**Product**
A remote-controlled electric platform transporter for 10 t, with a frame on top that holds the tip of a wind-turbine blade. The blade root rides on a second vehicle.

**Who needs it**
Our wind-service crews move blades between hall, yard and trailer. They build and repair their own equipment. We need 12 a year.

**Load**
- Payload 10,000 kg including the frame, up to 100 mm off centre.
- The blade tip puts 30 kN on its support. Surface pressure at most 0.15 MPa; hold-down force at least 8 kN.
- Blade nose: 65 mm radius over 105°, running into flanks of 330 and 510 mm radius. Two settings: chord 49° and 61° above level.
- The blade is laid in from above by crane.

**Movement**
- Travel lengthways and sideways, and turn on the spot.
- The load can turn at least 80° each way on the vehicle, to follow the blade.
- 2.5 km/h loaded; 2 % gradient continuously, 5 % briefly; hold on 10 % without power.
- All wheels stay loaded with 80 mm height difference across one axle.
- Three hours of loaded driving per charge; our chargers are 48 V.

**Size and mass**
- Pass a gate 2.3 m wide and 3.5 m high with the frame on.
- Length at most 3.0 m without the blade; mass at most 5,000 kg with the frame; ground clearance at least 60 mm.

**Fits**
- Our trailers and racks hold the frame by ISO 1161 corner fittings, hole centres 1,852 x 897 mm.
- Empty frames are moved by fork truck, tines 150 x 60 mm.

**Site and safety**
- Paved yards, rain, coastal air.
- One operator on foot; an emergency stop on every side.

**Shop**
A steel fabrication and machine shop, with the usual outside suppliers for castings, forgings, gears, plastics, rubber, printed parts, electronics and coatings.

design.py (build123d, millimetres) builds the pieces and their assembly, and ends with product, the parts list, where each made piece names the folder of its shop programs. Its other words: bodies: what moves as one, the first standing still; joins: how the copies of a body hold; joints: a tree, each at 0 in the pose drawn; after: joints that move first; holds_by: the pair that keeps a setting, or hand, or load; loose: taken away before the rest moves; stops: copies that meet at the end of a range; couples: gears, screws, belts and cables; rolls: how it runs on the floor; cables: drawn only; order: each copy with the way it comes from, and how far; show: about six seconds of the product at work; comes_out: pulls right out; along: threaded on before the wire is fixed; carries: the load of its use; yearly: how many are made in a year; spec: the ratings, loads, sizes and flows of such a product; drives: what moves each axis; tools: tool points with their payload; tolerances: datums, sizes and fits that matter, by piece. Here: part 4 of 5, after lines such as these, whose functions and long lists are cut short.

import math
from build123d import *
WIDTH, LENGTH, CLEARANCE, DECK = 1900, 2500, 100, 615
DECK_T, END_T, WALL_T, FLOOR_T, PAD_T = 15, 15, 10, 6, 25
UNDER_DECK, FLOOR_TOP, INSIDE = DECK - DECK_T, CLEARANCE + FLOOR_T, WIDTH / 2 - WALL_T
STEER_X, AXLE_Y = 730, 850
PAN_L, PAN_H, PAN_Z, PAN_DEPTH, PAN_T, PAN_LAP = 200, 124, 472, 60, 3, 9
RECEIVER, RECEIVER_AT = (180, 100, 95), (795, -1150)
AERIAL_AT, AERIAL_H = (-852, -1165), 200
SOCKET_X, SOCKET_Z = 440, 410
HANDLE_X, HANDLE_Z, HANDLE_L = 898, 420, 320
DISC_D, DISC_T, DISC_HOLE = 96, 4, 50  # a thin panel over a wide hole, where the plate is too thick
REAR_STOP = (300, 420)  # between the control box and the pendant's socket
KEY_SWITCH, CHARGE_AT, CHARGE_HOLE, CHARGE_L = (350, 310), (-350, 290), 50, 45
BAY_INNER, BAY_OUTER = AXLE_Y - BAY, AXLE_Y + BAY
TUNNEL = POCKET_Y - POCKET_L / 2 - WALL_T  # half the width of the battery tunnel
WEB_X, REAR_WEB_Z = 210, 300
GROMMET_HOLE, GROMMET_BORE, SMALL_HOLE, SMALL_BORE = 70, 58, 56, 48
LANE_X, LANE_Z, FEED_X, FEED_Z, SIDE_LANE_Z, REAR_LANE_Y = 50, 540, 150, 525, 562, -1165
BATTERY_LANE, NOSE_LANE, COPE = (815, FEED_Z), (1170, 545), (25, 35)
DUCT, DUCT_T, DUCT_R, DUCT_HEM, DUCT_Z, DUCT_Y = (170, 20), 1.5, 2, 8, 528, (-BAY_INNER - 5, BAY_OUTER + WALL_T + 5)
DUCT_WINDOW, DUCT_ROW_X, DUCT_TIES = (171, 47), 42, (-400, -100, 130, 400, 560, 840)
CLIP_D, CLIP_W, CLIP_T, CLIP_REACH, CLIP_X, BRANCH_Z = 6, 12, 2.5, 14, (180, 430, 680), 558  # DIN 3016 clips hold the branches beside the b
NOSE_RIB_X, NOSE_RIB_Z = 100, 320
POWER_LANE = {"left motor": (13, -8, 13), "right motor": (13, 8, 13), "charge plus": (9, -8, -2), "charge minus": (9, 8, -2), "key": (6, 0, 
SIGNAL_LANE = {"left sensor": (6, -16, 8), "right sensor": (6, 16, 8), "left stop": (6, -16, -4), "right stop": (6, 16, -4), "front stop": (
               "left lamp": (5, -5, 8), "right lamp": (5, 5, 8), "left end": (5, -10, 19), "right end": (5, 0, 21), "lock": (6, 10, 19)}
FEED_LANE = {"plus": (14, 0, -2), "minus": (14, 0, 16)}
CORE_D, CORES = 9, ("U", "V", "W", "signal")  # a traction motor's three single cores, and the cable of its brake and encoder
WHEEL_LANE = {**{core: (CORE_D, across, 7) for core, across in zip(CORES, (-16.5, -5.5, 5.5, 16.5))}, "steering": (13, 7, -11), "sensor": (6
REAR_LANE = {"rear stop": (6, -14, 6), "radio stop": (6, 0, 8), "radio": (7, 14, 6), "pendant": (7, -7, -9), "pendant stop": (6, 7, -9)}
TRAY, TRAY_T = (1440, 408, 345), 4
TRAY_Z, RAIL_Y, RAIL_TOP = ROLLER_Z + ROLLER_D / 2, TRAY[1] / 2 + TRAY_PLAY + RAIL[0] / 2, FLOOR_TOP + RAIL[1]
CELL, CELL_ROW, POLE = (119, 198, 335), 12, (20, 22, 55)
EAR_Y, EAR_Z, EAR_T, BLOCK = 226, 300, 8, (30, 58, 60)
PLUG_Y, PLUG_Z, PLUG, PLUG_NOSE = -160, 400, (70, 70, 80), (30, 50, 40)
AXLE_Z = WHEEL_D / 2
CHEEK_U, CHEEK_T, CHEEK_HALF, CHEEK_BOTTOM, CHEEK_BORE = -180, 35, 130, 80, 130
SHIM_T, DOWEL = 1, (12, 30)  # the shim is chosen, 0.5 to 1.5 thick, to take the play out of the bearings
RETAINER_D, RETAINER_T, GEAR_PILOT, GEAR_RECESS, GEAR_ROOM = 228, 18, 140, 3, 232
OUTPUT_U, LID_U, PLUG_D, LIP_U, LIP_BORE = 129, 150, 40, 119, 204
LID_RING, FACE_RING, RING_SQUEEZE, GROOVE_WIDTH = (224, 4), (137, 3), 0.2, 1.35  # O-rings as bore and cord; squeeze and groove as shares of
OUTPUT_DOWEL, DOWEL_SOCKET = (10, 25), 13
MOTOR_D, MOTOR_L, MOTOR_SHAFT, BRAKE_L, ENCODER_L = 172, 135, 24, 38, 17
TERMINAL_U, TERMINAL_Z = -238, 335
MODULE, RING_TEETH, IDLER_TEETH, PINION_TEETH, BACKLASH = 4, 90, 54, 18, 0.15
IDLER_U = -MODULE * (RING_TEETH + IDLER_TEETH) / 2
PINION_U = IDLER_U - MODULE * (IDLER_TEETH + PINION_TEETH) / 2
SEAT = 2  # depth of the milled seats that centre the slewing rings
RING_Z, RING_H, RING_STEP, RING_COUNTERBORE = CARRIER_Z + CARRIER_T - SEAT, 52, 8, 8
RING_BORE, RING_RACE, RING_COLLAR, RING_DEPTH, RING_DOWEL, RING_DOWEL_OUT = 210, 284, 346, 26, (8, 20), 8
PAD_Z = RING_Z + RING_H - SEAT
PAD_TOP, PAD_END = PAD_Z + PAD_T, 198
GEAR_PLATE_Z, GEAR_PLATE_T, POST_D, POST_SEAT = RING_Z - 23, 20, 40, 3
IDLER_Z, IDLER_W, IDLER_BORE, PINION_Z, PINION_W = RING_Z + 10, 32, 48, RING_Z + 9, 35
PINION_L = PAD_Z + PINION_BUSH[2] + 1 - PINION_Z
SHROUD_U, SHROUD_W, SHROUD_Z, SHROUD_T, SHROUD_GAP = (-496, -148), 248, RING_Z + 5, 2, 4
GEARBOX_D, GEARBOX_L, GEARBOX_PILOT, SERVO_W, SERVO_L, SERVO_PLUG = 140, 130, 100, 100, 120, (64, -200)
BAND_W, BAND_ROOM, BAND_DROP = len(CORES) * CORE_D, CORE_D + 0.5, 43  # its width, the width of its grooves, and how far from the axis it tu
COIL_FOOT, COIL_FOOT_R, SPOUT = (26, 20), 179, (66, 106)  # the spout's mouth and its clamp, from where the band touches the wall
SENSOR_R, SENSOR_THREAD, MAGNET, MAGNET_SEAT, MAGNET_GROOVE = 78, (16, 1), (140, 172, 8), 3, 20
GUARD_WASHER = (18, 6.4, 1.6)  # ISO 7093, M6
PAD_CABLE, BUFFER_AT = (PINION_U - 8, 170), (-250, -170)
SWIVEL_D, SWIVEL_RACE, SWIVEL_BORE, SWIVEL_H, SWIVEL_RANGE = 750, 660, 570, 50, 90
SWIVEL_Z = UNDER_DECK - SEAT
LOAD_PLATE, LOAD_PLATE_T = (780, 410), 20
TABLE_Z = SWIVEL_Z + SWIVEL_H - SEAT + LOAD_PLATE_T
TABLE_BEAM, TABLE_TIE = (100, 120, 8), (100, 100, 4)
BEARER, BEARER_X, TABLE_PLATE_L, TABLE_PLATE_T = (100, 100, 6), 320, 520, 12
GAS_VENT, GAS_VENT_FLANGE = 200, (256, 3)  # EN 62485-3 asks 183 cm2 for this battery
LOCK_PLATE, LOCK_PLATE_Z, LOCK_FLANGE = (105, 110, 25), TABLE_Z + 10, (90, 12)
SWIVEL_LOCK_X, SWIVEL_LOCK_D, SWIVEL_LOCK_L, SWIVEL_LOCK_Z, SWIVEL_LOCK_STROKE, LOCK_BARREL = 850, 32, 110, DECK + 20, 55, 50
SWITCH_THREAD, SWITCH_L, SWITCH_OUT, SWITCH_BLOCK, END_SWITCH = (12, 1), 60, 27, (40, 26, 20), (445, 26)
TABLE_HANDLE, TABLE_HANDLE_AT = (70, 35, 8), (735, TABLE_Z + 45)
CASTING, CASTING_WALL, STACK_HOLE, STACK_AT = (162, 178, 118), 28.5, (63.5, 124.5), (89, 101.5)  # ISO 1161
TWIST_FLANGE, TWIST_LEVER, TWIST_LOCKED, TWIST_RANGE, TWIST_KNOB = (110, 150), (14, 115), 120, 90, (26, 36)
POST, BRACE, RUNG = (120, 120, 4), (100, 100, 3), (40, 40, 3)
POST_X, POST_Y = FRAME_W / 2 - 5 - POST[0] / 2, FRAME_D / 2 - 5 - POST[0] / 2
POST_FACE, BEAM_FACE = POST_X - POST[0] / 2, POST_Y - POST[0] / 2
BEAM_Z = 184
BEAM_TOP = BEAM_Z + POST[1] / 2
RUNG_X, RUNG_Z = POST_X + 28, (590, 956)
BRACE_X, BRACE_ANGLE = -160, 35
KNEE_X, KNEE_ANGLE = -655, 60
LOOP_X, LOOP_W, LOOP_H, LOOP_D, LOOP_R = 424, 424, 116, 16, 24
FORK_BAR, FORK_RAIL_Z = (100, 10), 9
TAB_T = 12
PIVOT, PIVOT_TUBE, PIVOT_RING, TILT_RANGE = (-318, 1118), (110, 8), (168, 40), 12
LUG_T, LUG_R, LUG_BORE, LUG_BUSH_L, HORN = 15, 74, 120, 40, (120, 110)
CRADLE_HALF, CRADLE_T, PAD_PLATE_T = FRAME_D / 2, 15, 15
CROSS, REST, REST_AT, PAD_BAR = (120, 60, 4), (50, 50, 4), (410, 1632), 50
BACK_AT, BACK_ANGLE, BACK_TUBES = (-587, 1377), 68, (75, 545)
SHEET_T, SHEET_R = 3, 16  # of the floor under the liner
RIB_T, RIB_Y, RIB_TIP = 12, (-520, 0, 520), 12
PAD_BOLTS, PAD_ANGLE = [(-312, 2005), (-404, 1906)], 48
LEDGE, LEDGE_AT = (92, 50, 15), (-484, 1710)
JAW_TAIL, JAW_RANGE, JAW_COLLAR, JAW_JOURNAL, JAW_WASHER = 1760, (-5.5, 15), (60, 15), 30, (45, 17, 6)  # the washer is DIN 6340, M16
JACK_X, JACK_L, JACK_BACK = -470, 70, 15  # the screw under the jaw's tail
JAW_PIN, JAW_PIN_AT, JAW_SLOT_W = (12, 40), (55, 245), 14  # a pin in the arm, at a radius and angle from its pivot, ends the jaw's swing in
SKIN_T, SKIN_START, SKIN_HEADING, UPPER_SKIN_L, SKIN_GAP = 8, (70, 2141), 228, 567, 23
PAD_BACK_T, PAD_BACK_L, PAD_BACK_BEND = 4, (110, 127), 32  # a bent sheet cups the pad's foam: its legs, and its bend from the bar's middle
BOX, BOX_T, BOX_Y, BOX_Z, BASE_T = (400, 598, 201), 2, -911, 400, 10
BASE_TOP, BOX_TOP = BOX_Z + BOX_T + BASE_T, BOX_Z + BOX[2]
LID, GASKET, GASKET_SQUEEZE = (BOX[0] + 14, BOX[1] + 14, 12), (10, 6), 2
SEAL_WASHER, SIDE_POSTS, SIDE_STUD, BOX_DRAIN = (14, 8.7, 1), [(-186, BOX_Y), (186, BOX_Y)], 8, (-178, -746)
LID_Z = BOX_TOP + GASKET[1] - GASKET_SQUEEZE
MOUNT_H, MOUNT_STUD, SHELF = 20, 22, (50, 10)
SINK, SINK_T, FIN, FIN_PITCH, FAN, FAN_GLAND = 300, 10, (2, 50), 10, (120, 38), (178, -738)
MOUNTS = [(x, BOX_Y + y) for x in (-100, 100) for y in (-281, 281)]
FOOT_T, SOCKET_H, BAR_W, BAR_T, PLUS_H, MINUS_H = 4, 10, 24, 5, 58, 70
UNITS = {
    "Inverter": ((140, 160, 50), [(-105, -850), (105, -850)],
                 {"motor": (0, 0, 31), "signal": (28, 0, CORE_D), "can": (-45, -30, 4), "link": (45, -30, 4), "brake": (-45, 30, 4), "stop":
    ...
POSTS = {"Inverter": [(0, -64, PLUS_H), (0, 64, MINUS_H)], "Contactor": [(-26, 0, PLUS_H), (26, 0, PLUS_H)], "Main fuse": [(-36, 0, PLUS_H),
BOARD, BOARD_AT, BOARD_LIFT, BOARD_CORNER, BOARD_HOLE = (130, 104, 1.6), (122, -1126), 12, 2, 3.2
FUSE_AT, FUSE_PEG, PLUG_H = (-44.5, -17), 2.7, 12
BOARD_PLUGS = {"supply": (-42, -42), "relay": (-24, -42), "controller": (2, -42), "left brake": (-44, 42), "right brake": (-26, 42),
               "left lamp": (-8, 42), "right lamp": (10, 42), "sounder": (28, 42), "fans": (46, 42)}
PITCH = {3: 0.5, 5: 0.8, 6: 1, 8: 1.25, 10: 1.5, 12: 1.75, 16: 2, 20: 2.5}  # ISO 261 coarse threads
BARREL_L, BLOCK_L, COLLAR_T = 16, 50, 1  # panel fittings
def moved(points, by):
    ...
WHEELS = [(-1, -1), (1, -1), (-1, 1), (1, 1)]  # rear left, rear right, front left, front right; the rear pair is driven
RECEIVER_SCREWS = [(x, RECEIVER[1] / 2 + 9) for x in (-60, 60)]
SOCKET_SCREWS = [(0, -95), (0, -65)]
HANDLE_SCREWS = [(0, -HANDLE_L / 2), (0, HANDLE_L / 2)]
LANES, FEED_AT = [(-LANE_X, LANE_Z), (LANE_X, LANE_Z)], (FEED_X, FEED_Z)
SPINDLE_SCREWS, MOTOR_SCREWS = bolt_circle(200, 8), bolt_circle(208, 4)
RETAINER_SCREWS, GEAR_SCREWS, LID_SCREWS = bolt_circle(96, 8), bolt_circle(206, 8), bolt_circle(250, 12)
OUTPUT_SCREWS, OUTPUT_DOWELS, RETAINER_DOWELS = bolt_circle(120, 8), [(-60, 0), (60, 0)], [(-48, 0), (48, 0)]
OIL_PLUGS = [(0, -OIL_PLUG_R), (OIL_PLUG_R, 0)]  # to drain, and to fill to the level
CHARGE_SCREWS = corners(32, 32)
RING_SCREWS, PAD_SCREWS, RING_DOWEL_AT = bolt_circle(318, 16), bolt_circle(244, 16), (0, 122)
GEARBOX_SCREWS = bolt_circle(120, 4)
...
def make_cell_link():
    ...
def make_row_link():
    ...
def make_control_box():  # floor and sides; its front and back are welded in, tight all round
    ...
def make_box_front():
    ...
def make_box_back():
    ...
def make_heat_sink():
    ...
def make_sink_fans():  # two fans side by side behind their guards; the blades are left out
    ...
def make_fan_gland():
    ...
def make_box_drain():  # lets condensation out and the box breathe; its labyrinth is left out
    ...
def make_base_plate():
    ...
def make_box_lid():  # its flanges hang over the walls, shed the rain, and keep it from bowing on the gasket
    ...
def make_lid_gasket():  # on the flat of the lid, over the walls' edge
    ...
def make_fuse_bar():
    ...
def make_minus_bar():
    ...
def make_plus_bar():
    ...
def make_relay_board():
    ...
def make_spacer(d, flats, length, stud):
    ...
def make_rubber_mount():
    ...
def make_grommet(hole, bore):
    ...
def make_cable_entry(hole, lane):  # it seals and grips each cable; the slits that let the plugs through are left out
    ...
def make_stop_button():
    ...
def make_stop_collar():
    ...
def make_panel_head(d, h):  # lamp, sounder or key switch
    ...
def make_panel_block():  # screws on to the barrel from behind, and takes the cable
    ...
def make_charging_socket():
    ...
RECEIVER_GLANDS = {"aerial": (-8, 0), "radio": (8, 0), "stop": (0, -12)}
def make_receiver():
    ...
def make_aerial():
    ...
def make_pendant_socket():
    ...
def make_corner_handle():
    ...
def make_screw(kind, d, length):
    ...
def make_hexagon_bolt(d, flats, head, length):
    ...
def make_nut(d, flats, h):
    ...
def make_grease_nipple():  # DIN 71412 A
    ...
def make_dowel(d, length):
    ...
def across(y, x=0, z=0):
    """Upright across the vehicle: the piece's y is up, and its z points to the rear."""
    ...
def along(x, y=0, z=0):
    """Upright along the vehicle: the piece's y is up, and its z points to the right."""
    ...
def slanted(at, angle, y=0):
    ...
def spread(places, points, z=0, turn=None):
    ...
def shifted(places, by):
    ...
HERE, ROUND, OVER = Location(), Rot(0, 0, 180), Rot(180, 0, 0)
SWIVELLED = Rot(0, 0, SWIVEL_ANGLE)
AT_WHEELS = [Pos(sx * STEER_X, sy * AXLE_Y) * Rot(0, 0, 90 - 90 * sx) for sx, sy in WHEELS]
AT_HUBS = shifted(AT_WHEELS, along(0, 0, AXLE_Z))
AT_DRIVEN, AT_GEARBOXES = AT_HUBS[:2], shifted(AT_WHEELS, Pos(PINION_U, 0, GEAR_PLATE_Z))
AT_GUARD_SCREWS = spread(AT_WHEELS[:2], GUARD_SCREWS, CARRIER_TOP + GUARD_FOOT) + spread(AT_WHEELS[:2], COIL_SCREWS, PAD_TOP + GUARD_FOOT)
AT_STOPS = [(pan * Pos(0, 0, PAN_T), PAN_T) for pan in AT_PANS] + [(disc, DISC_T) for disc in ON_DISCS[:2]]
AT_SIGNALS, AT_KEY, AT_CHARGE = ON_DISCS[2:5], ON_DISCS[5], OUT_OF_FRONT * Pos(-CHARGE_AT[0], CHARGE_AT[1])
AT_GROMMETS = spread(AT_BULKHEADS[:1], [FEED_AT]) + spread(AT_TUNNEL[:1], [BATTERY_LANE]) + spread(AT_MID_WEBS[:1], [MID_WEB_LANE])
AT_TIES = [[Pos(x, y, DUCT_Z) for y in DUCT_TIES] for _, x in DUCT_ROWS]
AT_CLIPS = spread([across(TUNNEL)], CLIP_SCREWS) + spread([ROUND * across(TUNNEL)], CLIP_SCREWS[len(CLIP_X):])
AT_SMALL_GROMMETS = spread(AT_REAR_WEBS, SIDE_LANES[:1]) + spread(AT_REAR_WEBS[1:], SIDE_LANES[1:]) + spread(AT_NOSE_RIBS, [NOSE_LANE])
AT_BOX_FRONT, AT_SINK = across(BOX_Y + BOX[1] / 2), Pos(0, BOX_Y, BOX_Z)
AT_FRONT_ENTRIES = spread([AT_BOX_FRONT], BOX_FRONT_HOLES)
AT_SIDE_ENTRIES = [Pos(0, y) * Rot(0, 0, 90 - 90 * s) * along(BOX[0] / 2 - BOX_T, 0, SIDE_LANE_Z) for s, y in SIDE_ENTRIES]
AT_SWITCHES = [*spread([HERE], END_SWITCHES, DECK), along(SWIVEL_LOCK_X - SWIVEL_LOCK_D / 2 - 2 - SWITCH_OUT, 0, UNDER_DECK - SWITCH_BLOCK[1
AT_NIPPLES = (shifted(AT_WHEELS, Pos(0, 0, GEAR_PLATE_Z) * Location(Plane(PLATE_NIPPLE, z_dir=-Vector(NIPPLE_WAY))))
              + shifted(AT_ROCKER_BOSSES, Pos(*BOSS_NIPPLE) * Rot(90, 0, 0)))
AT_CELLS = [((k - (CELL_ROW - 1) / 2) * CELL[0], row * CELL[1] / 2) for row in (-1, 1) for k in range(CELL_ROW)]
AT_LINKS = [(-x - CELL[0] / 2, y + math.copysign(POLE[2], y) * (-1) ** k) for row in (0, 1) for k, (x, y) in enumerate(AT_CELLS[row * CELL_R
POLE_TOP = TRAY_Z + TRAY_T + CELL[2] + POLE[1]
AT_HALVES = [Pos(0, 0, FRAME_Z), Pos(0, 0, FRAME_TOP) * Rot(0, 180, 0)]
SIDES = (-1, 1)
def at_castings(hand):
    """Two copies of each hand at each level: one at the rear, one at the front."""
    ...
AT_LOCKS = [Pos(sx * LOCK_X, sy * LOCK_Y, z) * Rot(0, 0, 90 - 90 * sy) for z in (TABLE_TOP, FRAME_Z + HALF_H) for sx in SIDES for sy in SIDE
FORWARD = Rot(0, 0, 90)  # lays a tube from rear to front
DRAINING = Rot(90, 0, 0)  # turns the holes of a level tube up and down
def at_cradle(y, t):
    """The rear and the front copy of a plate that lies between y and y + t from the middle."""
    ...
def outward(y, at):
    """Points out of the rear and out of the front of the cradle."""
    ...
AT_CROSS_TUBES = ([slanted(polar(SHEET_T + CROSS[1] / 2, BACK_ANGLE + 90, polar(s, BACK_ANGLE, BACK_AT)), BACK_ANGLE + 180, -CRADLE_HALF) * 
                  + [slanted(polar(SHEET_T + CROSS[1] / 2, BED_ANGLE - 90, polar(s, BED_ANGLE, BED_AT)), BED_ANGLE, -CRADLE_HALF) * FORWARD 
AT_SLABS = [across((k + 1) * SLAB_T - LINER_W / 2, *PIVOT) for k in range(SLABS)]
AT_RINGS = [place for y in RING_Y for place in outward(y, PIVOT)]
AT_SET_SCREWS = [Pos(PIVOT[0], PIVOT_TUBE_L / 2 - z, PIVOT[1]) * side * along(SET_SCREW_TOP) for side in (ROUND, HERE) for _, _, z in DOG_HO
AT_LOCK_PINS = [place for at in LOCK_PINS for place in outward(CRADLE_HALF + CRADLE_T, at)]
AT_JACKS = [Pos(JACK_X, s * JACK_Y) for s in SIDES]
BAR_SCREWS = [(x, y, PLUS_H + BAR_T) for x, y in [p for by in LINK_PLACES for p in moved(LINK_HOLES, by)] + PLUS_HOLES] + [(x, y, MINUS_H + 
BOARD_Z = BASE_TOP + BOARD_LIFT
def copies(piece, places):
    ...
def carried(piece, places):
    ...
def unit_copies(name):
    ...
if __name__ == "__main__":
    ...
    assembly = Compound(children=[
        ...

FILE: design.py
        *copies(make_spindle_cap(), shifted(AT_HUBS[2:], Pos(0, 0, SHAFT_SEAL_U))),  # Spindle cap
        *copies(make_dowel(*DOWEL), spread(AT_HUBS, RETAINER_DOWELS, DOWEL_U)),  # Retainer dowel
        *copies(make_bearing_shim(), shifted(AT_HUBS, Pos(0, 0, SPINDLE_END))),  # Bearing shim
        *copies(make_retainer(), AT_HUBS),  # Retainer
        *copies(make_screw("cap", 12, 35), spread(AT_HUBS, RETAINER_SCREWS, GEAR_U - GEAR_RECESS)),  # Retainer screw
        *copies(make_drive_plate(), AT_DRIVEN),  # Drive plate
        *copies(make_hub_lid(), AT_HUBS[2:]),  # Hub lid
        *copies(make_o_ring(*LID_RING), shifted(AT_HUBS, Pos(0, 0, LID_RING_U))),  # Lid ring
        *copies(make_o_ring(*FACE_RING), shifted(AT_DRIVEN, Pos(0, 0, OUTPUT_U + FACE_GROOVE[2] / 2))),  # Face ring
        *copies(make_oil_plug(), spread(AT_DRIVEN, OIL_PLUGS, LID_U)),  # Oil plug
        *copies(make_screw("cap", 8, 30), spread(AT_HUBS, LID_SCREWS, LID_U)),  # Lid screw
        *copies(make_hub_cap(), AT_HUBS),  # Hub cap
        *copies(make_hub_ring_gear(), AT_DRIVEN),  # Hub ring gear
        *copies(make_hub_planets(), AT_DRIVEN),  # Hub planets
        *copies(make_sun_shaft(), AT_DRIVEN),  # Sun shaft
        *copies(make_screw("cap", 10, 25), spread(AT_DRIVEN, GEAR_SCREWS, GEAR_U + 12)),  # Gear screw
        *copies(make_screw("cap", 10, 35), spread(AT_DRIVEN, OUTPUT_SCREWS, LID_U)),  # Output screw
        *copies(make_dowel(*OUTPUT_DOWEL), spread(AT_DRIVEN, OUTPUT_DOWELS, OUTPUT_U + DOWEL_SOCKET - 1 - OUTPUT_DOWEL[1])),  # Output dowel
        *copies(make_traction_frame(), AT_DRIVEN),  # Traction frame
        *copies(make_traction_stator(), AT_DRIVEN),  # Traction stator
        *copies(make_traction_rotor(), AT_DRIVEN),  # Traction rotor
        *copies(make_motor_bearing(), [hub * Pos(0, 0, u) for hub in AT_DRIVEN for u in (MOTOR_TAIL, CHEEK_U - 13)]),  # Motor bearing
        *copies(make_traction_brake(), shifted(AT_DRIVEN, Pos(0, 0, MOTOR_TAIL))),  # Traction brake
        *copies(make_traction_encoder(), shifted(AT_DRIVEN, Pos(0, 0, MOTOR_TAIL - BRAKE_L))),  # Traction encoder
        *copies(make_screw("cap", 10, 30), spread(AT_DRIVEN, MOTOR_SCREWS, CHEEK_U - 12, OVER)),  # Motor screw
        *copies(make_steering_ring_outer(), shifted(AT_WHEELS, Pos(0, 0, RING_Z))),  # Steering ring outer
        *copies(make_steering_ring_inner(), shifted(AT_WHEELS, Pos(0, 0, RING_Z))),  # Steering ring inner
        *copies(make_screw("cap", 12, 55), spread(AT_WHEELS, RING_SCREWS, RING_Z + RING_H - RING_STEP - RING_COUNTERBORE)),  # Ring screw
        *copies(make_screw("cap", 12, 45), spread(AT_WHEELS, PAD_SCREWS, PAD_TOP)),  # Pad screw
        *copies(make_dowel(*RING_DOWEL), spread(AT_WHEELS, [RING_DOWEL_AT], PAD_Z + SEAT - RING_DOWEL_OUT)),  # Ring dowel
        *copies(make_steering_stop(), spread(AT_WHEELS, STEERING_STOPS)),  # Steering stop
        *copies(make_cable_guard(), AT_WHEELS[:2]),  # Cable guard
        *copies(make_cable_pan(), AT_WHEELS[:2]),  # Cable pan

        *copies(make_washer(*GUARD_WASHER), AT_GUARD_SCREWS),  # Guard washer
        *copies(make_screw("button", 6, 16), shifted(AT_GUARD_SCREWS, Pos(0, 0, GUARD_WASHER[2]))),  # Guard screw
        *copies(make_magnet_ring(), shifted(AT_WHEELS, Pos(0, 0, MAGNET_Z))),  # Magnet ring
        *copies(make_angle_sensor(), spread(AT_WHEELS, [SENSOR_AT], PAD_TOP)),  # Angle sensor
        *copies(make_gear_plate(), shifted(AT_WHEELS, Pos(0, 0, GEAR_PLATE_Z))),  # Gear plate
        *copies(make_gear_post(), spread(AT_WHEELS, GEAR_POSTS)),  # Gear post
        *copies(make_gear_shroud(), shifted(AT_WHEELS, Pos(0, 0, SHROUD_Z))),  # Gear shroud
        *copies(make_idler_pin(), shifted(AT_WHEELS, Pos(IDLER_U, 0))),  # Idler pin
        *copies(make_screw("cap", 16, 100), spread(AT_WHEELS, GEAR_SEATS, GEAR_PLATE_Z, OVER)),  # Post screw
        *copies(make_idler_bush(), shifted(AT_WHEELS, Pos(IDLER_U, 0))),  # Idler bush
        *copies(make_idler(), shifted(AT_WHEELS, Pos(IDLER_U, 0, IDLER_Z) * Rot(0, 0, 180 / IDLER_TEETH))),  # Idler
        *copies(make_pinion(), shifted(AT_WHEELS, Pos(PINION_U, 0, PINION_Z))),  # Pinion
        *copies(make_pinion_bush(), shifted(AT_WHEELS, Pos(PINION_U, 0, PAD_Z))),  # Pinion bush
        *copies(make_grease_nipple(), AT_NIPPLES),  # Grease nipple
        *copies(make_end_washer(), shifted(AT_WHEELS, Pos(PINION_U, 0, PINION_Z + PINION_L))),  # End washer
        *copies(make_screw("cap", 10, 50), shifted(AT_WHEELS, Pos(PINION_U, 0, PINION_Z + PINION_L + 5))),  # Pinion screw
        *copies(make_steering_gearbox(), AT_GEARBOXES),  # Steering gearbox
        *copies(make_steering_output(), AT_GEARBOXES),  # Steering output
        *copies(make_steering_stator(), AT_GEARBOXES),  # Steering stator
        *copies(make_steering_rotor(), AT_GEARBOXES),  # Steering rotor
        *copies(make_steering_brake(), AT_GEARBOXES),  # Steering brake
        *copies(make_steering_encoder(), AT_GEARBOXES),  # Steering encoder
        *copies(make_screw("cap", 10, 35), spread(AT_GEARBOXES, GEARBOX_SCREWS, GEAR_PLATE_T)),  # Gearbox screw
        Pos(0, 0, SWIVEL_Z) * make_swivel_ring_outer(),  # Swivel ring outer-1
        SWIVELLED * Pos(0, 0, SWIVEL_Z) * make_swivel_ring_inner(),  # Swivel ring inner-1
        *copies(make_screw("cap", 16, 45), spread([HERE], SWIVEL_SCREWS, SWIVEL_Z + SWIVEL_H - RING_STEP - 17)),  # Swivel screw
        SWIVELLED * Pos(0, 0, TABLE_Z - LOAD_PLATE_T) * make_load_plate(),  # Load plate-1
        *carried(make_screw("sunk", 16, 40), spread([HERE], PLATE_SCREWS, TABLE_Z)),  # Plate screw
        SWIVELLED * Pos(0, 0, TABLE_Z) * make_table_plate(),  # Table plate-1
        *carried(make_screw("cap", 16, 30), spread([HERE], TABLE_SCREWS, TABLE_Z + TABLE_PLATE_T)),  # Table screw
        SWIVELLED * Pos(0, 0, TABLE_Z + TABLE_PLATE_T) * make_gas_vent(),  # Gas vent-1
        *carried(make_screw("button", 6, 16), spread([HERE], GAS_VENT_SCREWS, TABLE_Z + TABLE_PLATE_T + GAS_VENT_FLANGE[1])),  # Vent screw
        *carried(make_table_beam(), [Pos(-TABLE_BEAM_L / 2, s * POST_Y, TABLE_Z + TABLE_BEAM[0] / 2) * DRAINING for s in SIDES]),  # Table beam
        *carried(make_table_tie(), [Pos(s * POST_X, -TABLE_TIE_L / 2, TABLE_Z + TABLE_TIE[1] / 2) * FORWARD * DRAINING for s in SIDES]),  # Table tie
        *carried(make_table_bearer(), [Pos(s * BEARER_X, -BEAM_FACE, TABLE_Z + BEARER[1] / 2) * FORWARD * DRAINING for s in SIDES]),  # Table bearer
        SWIVELLED * across(-POST_Y - TABLE_BEAM[1] / 2, *TABLE_HANDLE_AT) * make_table_handle(),  # Table handle-1
        SWIVELLED * Pos(SWIVEL_LOCK_X, 0, LOCK_PLATE_Z) * make_lock_plate(),  # Lock plate-1
        SWIVELLED * Pos(SWIVEL_LOCK_X, 0) * make_lock_housing(),  # Lock housing-1
        *carried(make_screw("cap", 12, 35), spread([Pos(SWIVEL_LOCK_X, 0)], LOCK_SCREWS, LOCK_SEAT + LOCK_FLANGE[1])),  # Lock screw
        SWIVELLED * Pos(SWIVEL_LOCK_X, 0) * make_swivel_lock(),  # Swivel lock-1
        *carried(make_right_casting(), at_castings(1)),  # Right casting
        *carried(make_left_casting(), at_castings(-1)),  # Left casting
        *carried(make_stacking_cone(), AT_LOCKS),  # Stacking cone
        *carried(make_twistlock_body(), AT_LOCKS),  # Twistlock body
        *carried(make_twistlock_knob(), shifted(AT_LOCKS, AT_LEVER * Pos(0, 0, TWIST_LEVER[1]))),  # Twistlock knob
        *carried(make_post(), [half * Location(Plane((sx * POST_X, sy * POST_Y, CASTING[2]), x_dir=(0, 0, 1), z_dir=(0, sy, 0))) for half in AT_HALVES for sx in SIDES for sy in SIDES]),  # Post
        *carried(make_cross_beam(), [half * Pos(-POST_FACE, s * POST_Y, BEAM_Z) * DRAINING for half in AT_HALVES for s in SIDES]),  # Cross beam
        *carried(make_side_beam(), [half * Pos(s * POST_X, -BEAM_FACE, BEAM_Z) * FORWARD * DRAINING for half in AT_HALVES for s in SIDES]),  # Side beam
        *carried(make_rung(), [half * Pos(s * RUNG_X, -BEAM_FACE, z) * FORWARD * DRAINING for half in AT_HALVES for s in SIDES for z in RUNG_Z]),  # Rung
        *carried(make_fork_rail(), [half * Pos(s * POST_X, -TABLE_TIE_L / 2, FORK_RAIL_Z) * FORWARD for half in AT_HALVES for s in SIDES]),  # Fork rail
        *carried(make_fork_web(), [half * Location(Plane((s * POST_X, 0, FORK_WEB_Z), x_dir=(0, 0, 1), z_dir=(0, 1, 0))) for half in AT_HALVES for s in SIDES]),  # Fork web
        *carried(make_long_brace(), [half * across(s * POST_Y, BRACE_X, BEAM_TOP) * Rot(0, 0, BRACE_ANGLE) for half in AT_HALVES for s in SIDES]),  # Long brace
        *carried(make_knee_brace(), [half * across(s * POST_Y, KNEE_X, BEAM_TOP) * Rot(0, 0, 180 - KNEE_ANGLE) for half in AT_HALVES for s in SIDES]),  # Knee brace
        *carried(make_rest_tab(), [half * across(s * POST_Y + TAB_T / 2) for half in AT_HALVES for s in SIDES]),  # Rest tab
        *carried(make_fork_loop(), [half * Pos(sx * LOOP_X, sy * POST_Y, BEAM_Z - POST[1] / 2) * Rot(-90, 0, 0) for half in AT_HALVES for sy in SIDES for sx in SIDES]),  # Fork loop
        *carried(make_pivot_lug(), at_cradle(BEAM_FACE - LUG_T, LUG_T)),  # Pivot lug
        *carried(make_pivot_bush(), shifted(outward(BEAM_FACE, PIVOT), OVER)),  # Pivot bush
        *carried(make_cradle_plate(), at_cradle(CRADLE_HALF, CRADLE_T)),  # Cradle plate
        *carried(make_cross_tube(), AT_CROSS_TUBES),  # Cross tube
        SWIVELLED * slanted(FLOOR_START, BACK_ANGLE + 180) * Pos(0, 0, -SHEET_T) * make_cradle_floor(),  # Cradle floor-1
        *carried(make_heel_rib(), [across(y + RIB_T / 2) for y in RIB_Y]),  # Heel rib
        SWIVELLED * Pos(REST_AT[0], -CRADLE_HALF, REST_AT[1]) * FORWARD * DRAINING * make_rest_tube(),  # Rest tube-1
        *carried(make_pivot_ring(), AT_RINGS),  # Pivot ring
        SWIVELLED * across(PIVOT_TUBE_L / 2, *PIVOT) * make_pivot_tube(),  # Pivot tube-1
        *carried(make_set_screw(), AT_SET_SCREWS),  # Set screw
        *carried(make_ledge(), [Pos(LEDGE_AT[0], 0, LEDGE_AT[1] - LEDGE[2] / 2) * side * Pos(0, CRADLE_HALF + CRADLE_T) for side in (OVER, HERE)]),  # Ledge
        *carried(make_hexagon_bolt(16, 24, 10, JACK_L), shifted(AT_JACKS, Pos(0, 0, JAW_TAIL - JACK_L) * OVER)),  # Jack screw
        *carried(make_nut(16, 24, 8), shifted(AT_JACKS, Pos(0, 0, LEDGE_AT[1]))),  # Jack nut
        *carried(make_pad_plate(), at_cradle(JAW_Y, PAD_PLATE_T)),  # Pad plate
        SWIVELLED * across(PAD_BAR_L / 2, *PAD_BOLTS[0]) * Rot(0, 0, PAD_ANGLE) * make_pad_bar(),  # Pad bar-1
        SWIVELLED * slanted(PAD_BACK_START, 180) * Pos(0, 0, -PAD_BACK_T) * make_pad_back(),  # Pad back-1
        *carried(make_screw("cap", 16, 40), outward(JAW_Y + PAD_PLATE_T, PAD_BOLTS[0])),  # Bar screw
        *carried(make_dowel(*DOWEL), outward(JAW_Y + PAD_PLATE_T - DOWEL[1], BAR_DOWEL)),  # Bar dowel
        *carried(make_dowel(*JAW_PIN), outward(JAW_Y + PAD_PLATE_T - JAW_PIN[1], JAW_STOP)),  # Jaw pin
        *carried(make_jaw_boss(), outward(CRADLE_HALF + CRADLE_T, PAD_BOLTS[1])),  # Jaw boss
        *carried(make_washer(*JAW_WASHER), outward(JAW_Y + PAD_PLATE_T, PAD_BOLTS[1])),  # Arm washer
        *carried(make_screw("cap", 16, 35), outward(JAW_Y + PAD_PLATE_T + JAW_WASHER[2], PAD_BOLTS[1])),  # Arm screw
        *carried(make_lower_liner(), AT_SLABS),  # Lower liner
        *carried(make_upper_liner(), AT_SLABS),  # Upper liner
        SWIVELLED * slanted(NOSE_START, SKIN_HEADING) * Pos(0, 0, -SKIN_T) * make_lower_skin(),  # Lower skin-1
        SWIVELLED * slanted(PAD_HEEL, RELIEF_ANGLE) * Pos(0, 0, -SKIN_T) * make_upper_skin(),  # Upper skin-1
        *carried(make_lock_pin(), AT_LOCK_PINS),  # Lock pin
        Pos(0, 0, TRAY_Z) * make_battery_tray(),  # Battery tray-1
        *copies(make_battery_cell(), spread([HERE], AT_CELLS, TRAY_Z + TRAY_T)),  # Battery cell
        *copies(make_cell_link(), spread([HERE], AT_LINKS, POLE_TOP)),  # Cell link
        Pos(AT_CELLS[0][0], 0, POLE_TOP) * make_row_link(),  # Row link-1
        *copies(make_screw("cap", 12, 30), [along(TRAY[0] / 2, s * EAR_Y, EAR_Z) for s in SIDES]),  # Battery screw
        along(PLUG_X, PLUG_Y, PLUG_Z - PLUG[2] / 2) * make_battery_plug(),  # Battery plug-1
        *copies(make_rubber_mount(), spread([HERE], MOUNTS, BOX_Z - MOUNT_H)),  # Rubber mount
        Pos(0, BOX_Y, BOX_Z) * make_control_box(),  # Control box-1
        AT_BOX_FRONT * make_box_front(),  # Box front-1
        across(BOX_Y - BOX[1] / 2 + BOX_T) * make_box_back(),  # Box back-1
        AT_SINK * make_heat_sink(),  # Heat sink-1
        AT_SINK * Pos(0, 0, -SINK_T - FIN[1]) * make_sink_fans(),  # Sink fans-1
        *copies(make_screw("cap", 6, 20), spread([AT_SINK], SINK_SCREWS, -SINK_T, OVER)),  # Sink screw
        Pos(*FAN_GLAND, BOX_Z) * OVER * make_fan_gland(),  # Fan gland-1
        Pos(*BOX_DRAIN, BOX_Z) * OVER * make_box_drain(),  # Box drain-1
        Pos(0, BOX_Y, BOX_Z + BOX_T) * make_base_plate(),  # Base plate-1
        *copies(make_spacer(8, 13, LID_Z - BASE_TOP, MOUNT_STUD), spread([HERE], MOUNTS, BASE_TOP)),  # Lid post
        *copies(make_spacer(8, 13, LID_Z - BASE_TOP, SIDE_STUD), spread([HERE], SIDE_POSTS, BASE_TOP)),  # Side post
        Pos(0, BOX_Y, LID_Z + BOX_T) * OVER * make_box_lid(),  # Box lid-1
        Pos(0, BOX_Y, LID_Z - GASKET[1]) * make_lid_gasket(),  # Lid gasket-1
        *copies(make_washer(*SEAL_WASHER), spread([HERE], MOUNTS + SIDE_POSTS, LID_Z + BOX_T)),  # Seal washer
        *copies(make_screw("button", 8, 16), spread([HERE], MOUNTS + SIDE_POSTS, LID_Z + BOX_T + SEAL_WASHER[2])),  # Box screw
        *unit_copies("Inverter"),  # Inverter
        *unit_copies("Steering drive"),  # Steering drive
        *unit_copies("Fuse block"),  # Fuse block
        *unit_copies("Converter"),  # Converter
        *unit_copies("Controller"),  # Controller
        *unit_copies("Safety relay"),  # Safety relay
        *unit_copies("Contactor"),  # Contactor
        *unit_copies("Main fuse"),  # Main fuse
        *unit_copies("Service fuses"),  # Service fuses
        *copies(make_screw("cap", 5, 12), spread([HERE], UNIT_SCREWS, BASE_TOP + FOOT_T)),  # Unit screw
        *copies(make_fuse_bar(), spread([HERE], LINK_PLACES, BASE_TOP + PLUS_H)),  # Fuse bar
        Pos(0, 0, BASE_TOP + PLUS_H) * make_plus_bar(),  # Plus bar-1
        Pos(0, 0, BASE_TOP + MINUS_H) * make_minus_bar(),  # Minus bar-1
        *copies(make_screw("cap", 8, 16), [Pos(x, y, BASE_TOP + z) for x, y, z in BAR_SCREWS + [(*posts("Main fuse", 1)[0], PLUS_H)]]),  # Terminal screw
        *copies(make_spacer(3, 5.5, BOARD_LIFT, 6), spread([Pos(*BOARD_AT)], BOARD_SCREWS, BASE_TOP)),  # Board spacer
        Pos(*BOARD_AT, BOARD_Z) * make_relay_board(),  # Relay board-1
        *copies(make_screw("cap", 3, 6), spread([Pos(*BOARD_AT)], BOARD_SCREWS, BOARD_Z + BOARD[2])),  # Board screw
        *copies(make_grommet(GROMMET_HOLE, GROMMET_BORE), AT_GROMMETS),  # Grommet
        *copies(make_grommet(SMALL_HOLE, SMALL_BORE), AT_SMALL_GROMMETS),  # Small grommet
        *copies(make_cable_tie(POWER_LANE), AT_TIES[0]),  # Power tie
        *copies(make_cable_tie(SIGNAL_LANE), AT_TIES[1]),  # Signal tie
        *copies(make_cable_clip(), AT_CLIPS),  # Cable clip
        *copies(make_screw("button", 6, 12), shifted(AT_CLIPS, Pos(0, 0, CLIP_T))),  # Clip screw

        AT_FRONT_ENTRIES[0] * make_cable_entry(GROMMET_HOLE, POWER_LANE),  # Power entry-1
        AT_FRONT_ENTRIES[1] * make_cable_entry(GROMMET_HOLE, SIGNAL_LANE),  # Signal entry-1
        AT_FRONT_ENTRIES[2] * make_cable_entry(GROMMET_HOLE, FEED_LANE),  # Feed entry-1
        *copies(make_cable_entry(SMALL_HOLE, WHEEL_LANE), AT_SIDE_ENTRIES[:2]),  # Wheel entry
        AT_SIDE_ENTRIES[2] * make_cable_entry(SMALL_HOLE, REAR_LANE),  # Rear entry-1
        *copies(make_stop_collar(), [place for place, _ in AT_STOPS]),  # Stop collar
        *copies(make_stop_button(), [place * Pos(0, 0, COLLAR_T) for place, _ in AT_STOPS]),  # Stop button
        *copies(make_panel_block(), [place * Pos(0, 0, -t) for place, t in AT_STOPS]),  # Contact block
        *copies(make_panel_head(56, 36), AT_SIGNALS[:2]),  # Flashing lamp
        AT_SIGNALS[2] * make_panel_head(46, 16),  # Sounder-1
        *copies(make_panel_block(), shifted(AT_SIGNALS[:2], Pos(0, 0, -DISC_T))),  # Lamp terminal
        AT_SIGNALS[2] * Pos(0, 0, -DISC_T) * make_panel_block(),  # Sounder terminal-1
        AT_KEY * make_panel_head(30, 14),  # Key switch-1
        AT_KEY * Pos(0, 0, -DISC_T) * make_panel_block(),  # Key contacts-1
        AT_CHARGE * make_charging_socket(),  # Charging socket-1
        *copies(make_screw("button", 6, 16), spread([AT_CHARGE], CHARGE_SCREWS, FOOT_T)),  # Flange screw
        Pos(*RECEIVER_AT, DECK) * make_receiver(),  # Receiver-1
        Pos(*AERIAL_AT, DECK) * make_aerial(),  # Aerial-1
        across(-LENGTH / 2, SOCKET_X, SOCKET_Z) * make_pendant_socket(),  # Pendant socket-1
        across(-LENGTH / 2, HANDLE_X, HANDLE_Z) * make_corner_handle(),  # Corner handle-1
        *copies(make_screw("button", 6, 16), spread([Pos(*RECEIVER_AT, DECK)], RECEIVER_SCREWS, FOOT_T) + spread([across(-LENGTH / 2, HANDLE_X, HANDLE_Z)], HANDLE_SCREWS, 6)),  # Fitting screw
        *copies(make_screw("button", 6, 25), spread([across(-LENGTH / 2, SOCKET_X, SOCKET_Z)], SOCKET_SCREWS, FOOT_T + 8)),  # Socket screw
    ])


# ---------------------------------------------------------------- cables
def course(d, *way):
    """Straight runs, bent to just over three diameters at each corner, as (body, point, direction). A name in the way says which body holds what follows."""
    body, points = "chassis", []
    for item in way:
        if isinstance(item, str):
            body = item
        else:
            points.append((body, Vector(*item)))
    runs = [(b - a).normalized() for (_, a), (_, b) in zip(points, points[1:])]
    through = [(*points[0], runs[0])]
    for (body, p), before, after in zip(points[1:], runs, runs[1:]):
        reach = max(3.1 * d * math.tan(math.radians(before.get_angle(after)) / 2), 3)
        through += [(body, p - before * reach, before), (body, p + after * reach, after)]
    return [*through, (*points[-1], runs[-1])]


def laid(d, through, finish):
    return {"d": d, "finish": finish, "through": [[body, list(p), list(way)] for body, p, way in through]}


def cable(d, *way, finish="black rubber"):
    return laid(d, course(d, *way), finish)


def socket(name, key, k=0):
    (_, _, h), places, sockets = UNITS[name]
    return places[k][0] + sockets[key][0], places[k][1] + sockets[key][1], BASE_TOP + h + SOCKET_H


def plug(key):
    return BOARD_AT[0] + BOARD_PLUGS[key][0], BOARD_AT[1] + BOARD_PLUGS[key][1], BOARD_Z + BOARD[2] + PLUG_H


def terminal(name, post, k, height):
    return (*posts(name, post)[k], BASE_TOP + height + 8)


def rise(point, z):
    return point, (*point[:2], z)


def hop(d, a, b, z, finish="black rubber"):
    return cable(d, *rise(a, z), *reversed(rise(b, z)), finish=finish)


def at_wheel(k, *points):
    return [tuple((AT_WHEELS[k] * Pos(*p)).position) for p in points]


def behind(place, t, back=0):
    """The cable's end on a panel fitting."""
    return tuple((place * Pos(0, 0, -t - BLOCK_L - back)).position)


NAMES = ["rear left", "rear right", "front left", "front right"]
DRIVE_OF = [0, 3, 1, 2]  # the steering drive of each wheel
IN_BOX, OUT_OF_WEB = BOX[0] / 2 - 45 - STEER_X, WEB_X + 40 - STEER_X
SERVO_Z, SENSOR_Z = GEAR_PLATE_Z + SERVO_PLUG[1], PAD_TOP + 18
LANE_START, LANE_MOUTH, FRONT_ROOM = -900, -665, BAY_OUTER + WALL_T + 35
RED, BLUE, GREY, ORANGE, VIOLET, YELLOW, BLACK = (f"{colour} rubber" for colour in ("red", "blue", "grey", "orange", "violet", "yellow", "black"))


def in_lane(key):
    """A cable's diameter, and its place across and up, in the lane that has it."""
    lanes = ((POWER_LANE, -LANE_X, LANE_Z), (SIGNAL_LANE, LANE_X, LANE_Z), (FEED_LANE, *FEED_AT), (WHEEL_LANE, 0, SIDE_LANE_Z), (REAR_LANE, REAR_LANE_Y, SIDE_LANE_Z))
    return next((lane[key][0], x + lane[key][1], z + lane[key][2]) for lane, x, z in lanes if key in lane)


def through_ring(k, core):
    """A drag-chain cable to a traction motor. Over 1040 it lies free in the coil, which takes 98 degrees each way by bending it one way only, to 8.7 diameters at the least."""
    carrier, (_, v, z), signal = f"{NAMES[k]} carrier", in_lane(core), core == CORES[-1]
    row = (CORES.index(core) + 0.5) * CORE_D - BAND_W / 2
    x, y, top = socket("Inverter", "signal" if signal else "motor", k)
    start = (x, y + WHEELS[k][0] * (v - in_lane(CORES[1])[1]) * (not signal), top)
    level, end = BAND_Z - row, TRACTION_SOCKETS["signal"][0] if signal else row
    fan, gathered, wall = (tuple((AT_SPOUT * Pos(*at, level)).position) for at in ((-v, -SPOUT[1] - 230), (0, -SPOUT[1] - 40), (0, 0)))
    to_pan = course(CORE_D, start, (x, at_wheel(k, (0, v, z))[0][1], z), *at_wheel(k, (OUT_OF_WEB, v, z), fan, gathered, wall))
    arcs = [AT_WHEELS[k] * Pos(0, 0, level) * arc for arc in trace(wall[:2], SPOUT_ANGLE + 90, COIL, 0)[0]]
    coil = [("chassis" if n < 2 else carrier, arc @ t, arc % t) for n, arc in enumerate(arcs) for t in (0.25, 0.5, 0.75, 1)]
    way = [(0, BAND_DROP, level), (0, row, level), (0, row, CABLE_WAY_Z), *[(CABLE_WAY_U[0], row, CABLE_WAY_Z)] * signal, (TERMINAL_U, end, CABLE_WAY_Z), (TERMINAL_U, end, TERMINAL_Z)]
    return laid(CORE_D, to_pan + coil + course(CORE_D, carrier, *at_wheel(k, *way))[1:], GREY if signal else ORANGE)


def rear_cables(k):
    """Everything that leaves the control box through a rear web, for one driven wheel."""
    carrier, (d, v, z), (sensor_d, sensor_v, sensor_z) = f"{NAMES[k]} carrier", in_lane("steering"), in_lane("sensor")
    box_end, brake, encoder = TERMINAL_U - 40, MOTOR_TAIL - BRAKE_L / 2, MOTOR_TAIL - BRAKE_L - ENCODER_L / 2
    return [
        *[through_ring(k, core) for core in CORES],
        cable(5, carrier, *at_wheel(k, (box_end, 0, 305), (brake, 0, 305), (brake, 0, AXLE_Z + 64))),
        cable(5, carrier, *at_wheel(k, (box_end, 16, 292), (encoder, 16, 292), (encoder, 16, AXLE_Z + 24)), finish=GREY),
        cable(d, *rise(socket("Steering drive", "motor", DRIVE_OF[k]), z),
              *at_wheel(k, (IN_BOX - 10, v, z), (PINION_U, v, z), (PINION_U, PAD_CABLE[1], z), (PINION_U, PAD_CABLE[1], SERVO_Z), (PINION_U, SERVO_PLUG[0], SERVO_Z)), finish=ORANGE),
        cable(sensor_d, *rise(socket("Steering drive", "sensor", DRIVE_OF[k]), sensor_z),
              *at_wheel(k, (IN_BOX + 15, sensor_v, sensor_z), (OUT_OF_WEB, sensor_v, sensor_z), (-200, -SENSOR_R, SENSOR_Z), (-8, -SENSOR_R, SENSOR_Z)), finish=GREY),
    ]


def in_tray(key):
    """A cable's place across and up on the tray's floor, where each lane lies side by side in a row."""
    lane, x = next(row for row in DUCT_ROWS if key in row[0])
    keys = sorted(lane, key=lambda name: lane[name][1:])
    return x - row_width(lane) / 2 + sum(lane[name][0] for name in keys[:keys.index(key)]) + lane[key][0] / 2, DUCT_Z + DUCT_T + lane[key][0] / 2


def forward(key, start, y, level, *way, finish=BLACK):
    """From a socket out through its lane, along the tray, up from its last tie to a level at y, and on."""
    (d, x, z), (row, floor) = in_lane(key), in_tray(key)
    lift = max(tie for tie in DUCT_TIES if tie < y - 60) + 15
    return cable(d, *rise(start, z), (x, LANE_START if start[1] < LANE_START else LANE_MOUTH, z), (x, DUCT_Y[0], z), (row, DUCT_TIES[0] - 30, floor), (row, lift, floor), (row, y, level), *way, finish=finish)


def front_cables(k):
    """Along the tray, and in a loop on to the rocker."""
    s = WHEELS[k][0]
    side, drop, sensor_y = "right" if s > 0 else "left", AXLE_Y + 150 * s, AXLE_Y - s * SENSOR_R
    return [
        forward(f"{side} motor", socket("Steering drive", "motor", DRIVE_OF[k]), drop, BRANCH_Z, (140 * s, drop, BRANCH_Z), "rocker",
                (140 * s, drop, SERVO_Z), *at_wheel(k, (PINION_U, 150, SERVO_Z), (PINION_U, SERVO_PLUG[0], SERVO_Z)), finish=ORANGE),
        forward(f"{side} sensor", socket("Steering drive", "sensor", DRIVE_OF[k]), sensor_y, BRANCH_Z, (110 * s, sensor_y, BRANCH_Z), "rocker",
                (220 * s, sensor_y, SENSOR_Z), *at_wheel(k, (-8, -SENSOR_R, SENSOR_Z)), finish=GREY),
    ]


CLIP_Y = TUNNEL - CLIP_T - CLIP_D / 2


def side_stop(k, key):
    """In clips along the front bulkhead of the battery's way, with a free end long enough to take the door off and unplug it."""
    near = behind(*AT_STOPS[k], 45)
    return forward(key, socket("Safety relay", key), CLIP_Y, BRANCH_Z, (near[0], CLIP_Y, BRANCH_Z), near, behind(*AT_STOPS[k]), finish=YELLOW)


def switch_tail(k, back=0):
    return tuple((AT_SWITCHES[k] * Pos(0, 0, SWITCH_OUT - SWITCH_L - back)).position)


def end_switch(k, key):
    near = switch_tail(k, 22)
    return forward(key, socket("Controller", key), *near[1:], near, switch_tail(k), finish=GREY)


def to_front(key, start, dy, end, finish):
    """Along the tray, and sideways through a nose rib."""
    y, z = NOSE_LANE[0] + dy, in_lane(key)[2]
    return forward(key, start, y, z, (math.copysign(NOSE_RIB_X + 40, end[0]), y, z), (end[0], FRONT_ROOM, end[2]), end, finish=finish)


def charge_pole(dx, dz):
    return CHARGE_AT[0] + dx, LENGTH / 2 - END_T - CHARGE_L, CHARGE_AT[1] + dz


def backward(key, start, turn, *way, finish):
    """From a socket out through the rear lane, to the right as far as its turn, and on."""
    d, y, z = in_lane(key)
    return cable(d, *rise(start, z), (BOX[0] / 2 - 40, y, z), (turn, y, z), *way, finish=finish)


def to_receiver(gland, z):
    x, y = moved([RECEIVER_GLANDS[gland]], RECEIVER_AT)[0]
    return (x, y, z), (x, y, DECK - 8)


def to_pendant(key, start, dx, finish):
    x, z = SOCKET_X + dx, SOCKET_CABLE[1]
    return backward(key, start, x, (x, in_lane(key)[1], z), (x, 10 - LENGTH / 2, z), finish=finish)


def battery_cables(key, pole_y, dy, end, finish):
    """The battery's own lead lies flat, and passes under the door's lintel."""
    (d, feed, z), lane, drop = in_lane(key), BATTERY_LANE[0], (TRAY[0] / 2 + 50, PLUG_Y + dy)
    pole, inside = (AT_CELLS[-1][0] + POLE[0] / 2, pole_y, POLE_TOP - d / 2), [(feed, -700, z)] * (end[0] != feed)
    return [cable(d, pole, (*drop, pole[2]), (*drop, PLUG_Z), finish=finish),
            cable(d, *rise((lane, PLUG_Y + dy, PLUG_Z), z), (lane, -MID_WEB_LANE[0], z), (feed, -MID_WEB_LANE[0], z), *inside, *reversed(rise(end, z)), finish=finish)]


AERIAL_WAY, FAN_Z = (END_T + COPE[0] / 2 - LENGTH / 2, UNDER_DECK - 22), BOX_Z - SINK_T - FIN[1] - FAN[1] / 2
# Supply rails
#   48 V (58 V on charge), 330 Ah: battery, plug 320 A, 2 x 50 mm2, main fuse 250 A, two contactors of 400 A in series, bus bars 28 x 5 to both inverters (150 A peak each);
#     2 x 50 mm2 on to the fuse block, which feeds four steering drives (35 A peak each, 4 mm2). The controller holds their sum to 320 A. Both poles are isolated from the chassis.
#   48 V ahead of the contactors: service fuses; 80 A to the charging socket, and 10 A through the key switch to the converter. All fuses are rated 80 V.
#   24 V, 12 A: converter to controller, safety relay and relay board. The CAN cables carry it on to the drives' logic.
# Drives
#   Traction motors: inverter, three single cores of 16 mm2 through the coil and the slewing ring; encoder and brake share the screened grey cable beside them.
#   Steering motors with brake and encoder: one hybrid cable from each steering drive. Angle sensors: to the same drive.
#   CAN: controller to the inverters, and controller to the steering drives.
#   The controller's three relays on the board release the traction brakes, run lamps and sounder, and run the heat sink's fans.
#   Proximity switches, to the controller: one stops the vehicle's turn 7 degrees before each of the table's stops, and one allows only creep speed while the table is locked.
# Stop circuit
#   Four stop buttons and the stop of the remote in use, two channels each, go to the safety relay. A bridge in the pendant's plug puts its stop in place of the radio's.
#   The charging plug opens the socket's pilot contacts, which act as a further stop.
#   Each channel holds one contactor. The relay reads back both mirror contacts, and can't be reset while one is welded.
#   Both channels also hold safe torque off and the brakes of the steering drives, safe torque off of the inverters, and the feed of the traction brakes.
CABLES = [
    *battery_cables("plus", POLE[2] - CELL[1] / 2, -15, terminal("Main fuse", 1, 0, PLUS_H), RED),
    *battery_cables("minus", CELL[1] / 2 - POLE[2], 15, terminal("Inverter", 1, 1, MINUS_H + BAR_T), BLUE),
    hop(14, terminal("Inverter", 0, 0, PLUS_H + BAR_T), socket("Fuse block", "plus"), 562, RED),
    hop(14, terminal("Inverter", 1, 0, MINUS_H + BAR_T), socket("Fuse block", "minus"), 562, BLUE),
    *[hop(7, socket("Fuse block", k), socket("Steering drive", "supply", k), 508 if k in (0, 3) else 497, RED) for k in range(4)],
    hop(9, terminal("Contactor", 1, 0, PLUS_H + BAR_T), socket("Service fuses", "in"), 512, RED),
    to_front("charge plus", socket("Service fuses", "charge"), -12, charge_pole(0, -12), RED),
    to_front("charge minus", terminal("Inverter", 1, 0, MINUS_H + BAR_T), -1, charge_pole(8, 6), BLUE),
    to_front("pilot", socket("Safety relay", "pilot"), -18, charge_pole(-10, 8), YELLOW),
    to_front("key", socket("Service fuses", "key"), 0, behind(AT_KEY, DISC_T), RED),
    hop(6, socket("Service fuses", "converter"), socket("Converter", "plus"), 519, RED),
    hop(6, socket("Fuse block", "converter"), socket("Converter", "minus"), 502, BLUE),
    hop(4, socket("Converter", "controller"), socket("Controller", "supply"), 484, RED),
    hop(5, socket("Converter", "board"), plug("supply"), 506, RED),
    hop(4, socket("Converter", "relay"), socket("Safety relay", "supply"), 497, RED),
    hop(4, socket("Controller", "traction"), socket("Inverter", "can", 0), 580, VIOLET),
    hop(4, socket("Inverter", "link", 0), socket("Inverter", "can", 1), 490, VIOLET),
    hop(4, socket("Controller", "steering"), socket("Steering drive", "can", 0), 492, VIOLET),
    *[hop(4, socket("Steering drive", "link", k), socket("Steering drive", "can", k + 1), 487, VIOLET) for k in range(3)],
    hop(4, socket("Controller", "relay"), socket("Safety relay", "controller"), 497, GREY),
    hop(4, socket("Controller", "board"), plug("controller"), 513, GREY),
    hop(5, socket("Safety relay", "board"), plug("relay"), 500, YELLOW),
    *[hop(5, socket("Safety relay", k), socket("Contactor", "coil", k), 586, YELLOW) for k in (0, 1)],
    hop(4, socket("Safety relay", "traction"), socket("Inverter", "stop", 0), 591, YELLOW),
    hop(4, socket("Inverter", "stop link", 0), socket("Inverter", "stop", 1), 490, YELLOW),
    hop(4, socket("Safety relay", "steering"), socket("Steering drive", "stop", 0), 574, YELLOW),
    *[hop(4, socket("Steering drive", "stop link", k), socket("Steering drive", "stop", k + 1), 514, YELLOW) for k in range(3)],
    hop(4, plug("left brake"), socket("Inverter", "brake", 0), 596),
    hop(4, plug("right brake"), socket("Inverter", "brake", 1), 580),
    cable(5, *rise(plug("fans"), 500), (*FAN_GLAND, 500), (*FAN_GLAND, FAN_Z), (FAN[0] / 2, FAN_GLAND[1], FAN_Z), (FAN[0] / 2, BOX_Y + FAN[0] / 2, FAN_Z)),
    *rear_cables(0), *rear_cables(1), *front_cables(2), *front_cables(3),
    side_stop(0, "left stop"), side_stop(1, "right stop"),
    end_switch(1, "left end"), end_switch(0, "right end"),
    forward("lock", socket("Controller", "lock"), -CLIP_Y, BRANCH_Z, (switch_tail(2, 40)[0], -CLIP_Y, BRANCH_Z), switch_tail(2, 40), switch_tail(2), finish=GREY),
    to_front("front stop", socket("Safety relay", "front stop"), -10, behind(*AT_STOPS[2]), YELLOW),
    to_front("left lamp", plug("left lamp"), 10, behind(AT_SIGNALS[0], DISC_T), BLACK),
    to_front("right lamp", plug("right lamp"), -10, behind(AT_SIGNALS[1], DISC_T), BLACK),
    to_front("sounder", plug("sounder"), 11, behind(AT_SIGNALS[2], DISC_T), BLACK),
    backward("rear stop", socket("Safety relay", "rear stop"), REAR_STOP[0], (REAR_STOP[0], in_lane("rear stop")[1], REAR_STOP[1]), behind(*AT_STOPS[3]), finish=YELLOW),
    backward("radio", socket("Controller", "radio"), 700, *to_receiver("radio", in_lane("radio")[2]), finish=GREY),
    backward("radio stop", socket("Safety relay", "radio stop"), 700, *to_receiver("stop", in_lane("radio stop")[2]), finish=YELLOW),
    to_pendant("pendant", socket("Controller", "pendant"), -5, GREY), to_pendant("pendant stop", socket("Safety relay", "pendant stop"), 5, YELLOW),
    cable(4, *rise((*AERIAL_AT, UNDER_DECK - 5), AERIAL_WAY[1]), *[(x, *AERIAL_WAY) for x in (-700, 700)], *to_receiver("aerial", AERIAL_WAY[1])),
]


# ---------------------------------------------------------------- pieces
S355, S235, BRONZE, CRMO = "structural steel S355", "mild steel S235", "phosphor bronze", "alloy steel 42CrMo4"
ORANGE_PAINT, BLACK_PAINT, GALVANISED = "#e2590f paint", "#26272a paint", "#9a9da1 zinc"


def made(material, finish, *names):
    return {name: {"folder": name.lower().replace(" ", "_"), "material": material, "finish": finish} for name in names}


def bought(what, finish, grams, threads=None, material="steel"):
    return {"bought": what, "finish": finish, "material": material, "grams": grams, **({"threads": threads} if threads else {})}


def thread(male, d, points, z0, z1, pitch=None):
    pitch = pitch or PITCH[d]
    return [{"male": male, "d": d, "pitch": pitch, "from": [x, y, z0], "to": [x, y, z1]} for x, y in points]


def post_threads(name):
    return [t for x, y, top in POSTS[name] for t in thread(False, 8, [(x, y)], top, top - 18)]


MID = [(0, 0)]
BARREL, BARREL_NUT = thread(True, 22, MID, -PAN_T, -BARREL_L, 1.5), thread(False, 22, MID, 0, -BARREL_L, 1.5)
HUB_BEARING = "tapered roller bearing 32026 X, 130 x 200 x 45"
HUB_GEAR = "planetary hub gearbox 60:1, two stages, oil-filled, 2500 N m"
TRACTION = "induction traction motor for 48 V, 3 kW, 2400 rpm, 22 N m peak, with encoder, keyed plugs, and spring brake 24 V 40 N m with release screws"
STEERING_RING = "four-point ball slewing ring 368 x 210 x 52, sealed, 90 outer teeth of module 4"
STEERING_MOTOR = "servo gear motor 48 V 1 kW, 3000 rpm, with planetary gearbox 180:1 for 800 N m, splined shaft ISO 14, holding brake and encoder"
SWIVEL_RING = "four-point ball slewing ring 750 x 570 x 50, sealed"
STOP_BUTTON = "emergency stop mushroom button 40, barrel M22, with a sealed block of two NC contacts 24 V 3 A and its plug"
LAMP = "flashing LED lamp 24 V 2 W, barrel M22, with a sealed terminal cap"
KEY = "key switch 80 V 10 A, barrel M22, with a sealed contact block"
ALARM = "travel alarm sounder 24 V 1 W, barrel M22, with a sealed terminal cap"
BATTERY = "maintenance-free gel traction battery 48 V 330 Ah, 24 cells 6 PzV in a steel tray, with socket 320 A"
SINK_UNIT = "fan heat sink 300 x 300, 0.06 K/W, with two guarded fans 24 V 6 W, IP68"
TWISTLOCK = "manual twistlock ISO 3874, breaking load 500 kN, with lever and detent"
SPRING_BOLT = "flanged spring bolt 32 x 55, hardened, with a catch that holds it raised"
# cap screws are of class 10.9 (12.9 on the steering gearboxes); all but those on terminals and those that are undone in use go in with thread locker
STANDARD = {"Cover screw": "ISO7380 M8x16", "Deck screw": "ISO10642 M6x16", "Keeper screw": "ISO4762 M10x25", "Spindle screw": "ISO4762 M16x55", "Retainer screw": "ISO4762 M12x35",
            "Lid screw": "ISO4762 M8x30", "Gear screw": "ISO4762 M10x25", "Output screw": "ISO4762 M10x35", "Output dowel": "ISO2338 10x25", "Motor screw": "ISO4762 M10x30",
            "Ring screw": "ISO4762 M12x55", "Pad screw": "ISO4762 M12x45", "Guard screw": "ISO7380 M6x16", "Post screw": "ISO4762 M16x100", "Pinion screw": "ISO4762 M10x50",
            "Gearbox screw": "ISO4762 M10x35", "Swivel screw": "ISO4762 M16x45", "Table screw": "ISO4762 M16x30", "Lock screw": "ISO4762 M12x35",
            "Bar screw": "ISO4762 M16x40", "Arm screw": "ISO4762 M16x35", "Battery screw": "ISO4762 M12x30", "Box screw": "ISO7380 M8x16", "Unit screw": "ISO4762 M5x12",
            "Terminal screw": "ISO4762 M8x16", "Board screw": "ISO4762 M3x6", "Fitting screw": "ISO7380 M6x16", "Socket screw": "ISO7380 M6x25", "Flange screw": "ISO7380 M6x16",
            "Retainer dowel": "ISO2338 12x30", "Lid ring": "ORING 224x4", "Face ring": "ORING 137x3", "Ring dowel": "ISO2338 8x20", "Bar dowel": "ISO2338 12x30", "Jaw pin": "ISO2338 12x40", "Catch screw": "ISO4762 M12x16",
            "Clip screw": "ISO7380 M6x12", "Jack screw": "ISO4017 M16x70", "Jack nut": "ISO4035 M16", "Vent screw": "ISO7380 M6x16", "Sink screw": "ISO4762 M6x20", "Fan gland": "GLAND M12"}
PIECES = {
    **made(S355, ORANGE_PAINT, "Deck", "Left wall", "Right wall", "Axle bulkhead", "Rear rib", "Battery bulkhead", "Mid web", "Rear web", "Floor", "Swivel pad", "Rear pad", "Pivot boss", "Eye bar", "Nose rib"),
    **made(S235, ORANGE_PAINT, "Rear end plate", "Front end plate", "Pocket", "Stop pan", "Battery rail", "Latch block", "Box shelf", "Swivel stop", "End cover", "Battery door", "Hatch", "Wheel cover",
           "Panel disc", "Switch block"),
    **made("aluminium 5052-H32", "white paint", "End sign", "Side sign"),
    **made(S355, BLACK_PAINT, "Rocker web", "Rocker pad", "Rocker boss", "Carrier plate", "Cheek", "Wheel drum", "Drive plate", "Hub lid", "Gear plate", "Load plate", "Steering stop"),
    **made(S355, "zinc steel", "Keeper", "Retainer", "Gear post", "End washer"),
    **made("steel DC01", "zinc steel", "Gear shroud"),
    **made("stainless steel 304", "stainless steel", "Bearing shim"),
    **made(CRMO, "blackened steel", "Rocker pin", "Spindle", "Idler pin", "Idler", "Pinion"),
    **made(BRONZE, "bronze", "Rocker bush", "Idler bush", "Pivot bush"),
    **made("aluminium 6061-T6", "aluminium", "Hub cap", "Base plate"),
    **made("PA12", "black plastic", "Cable guard"),
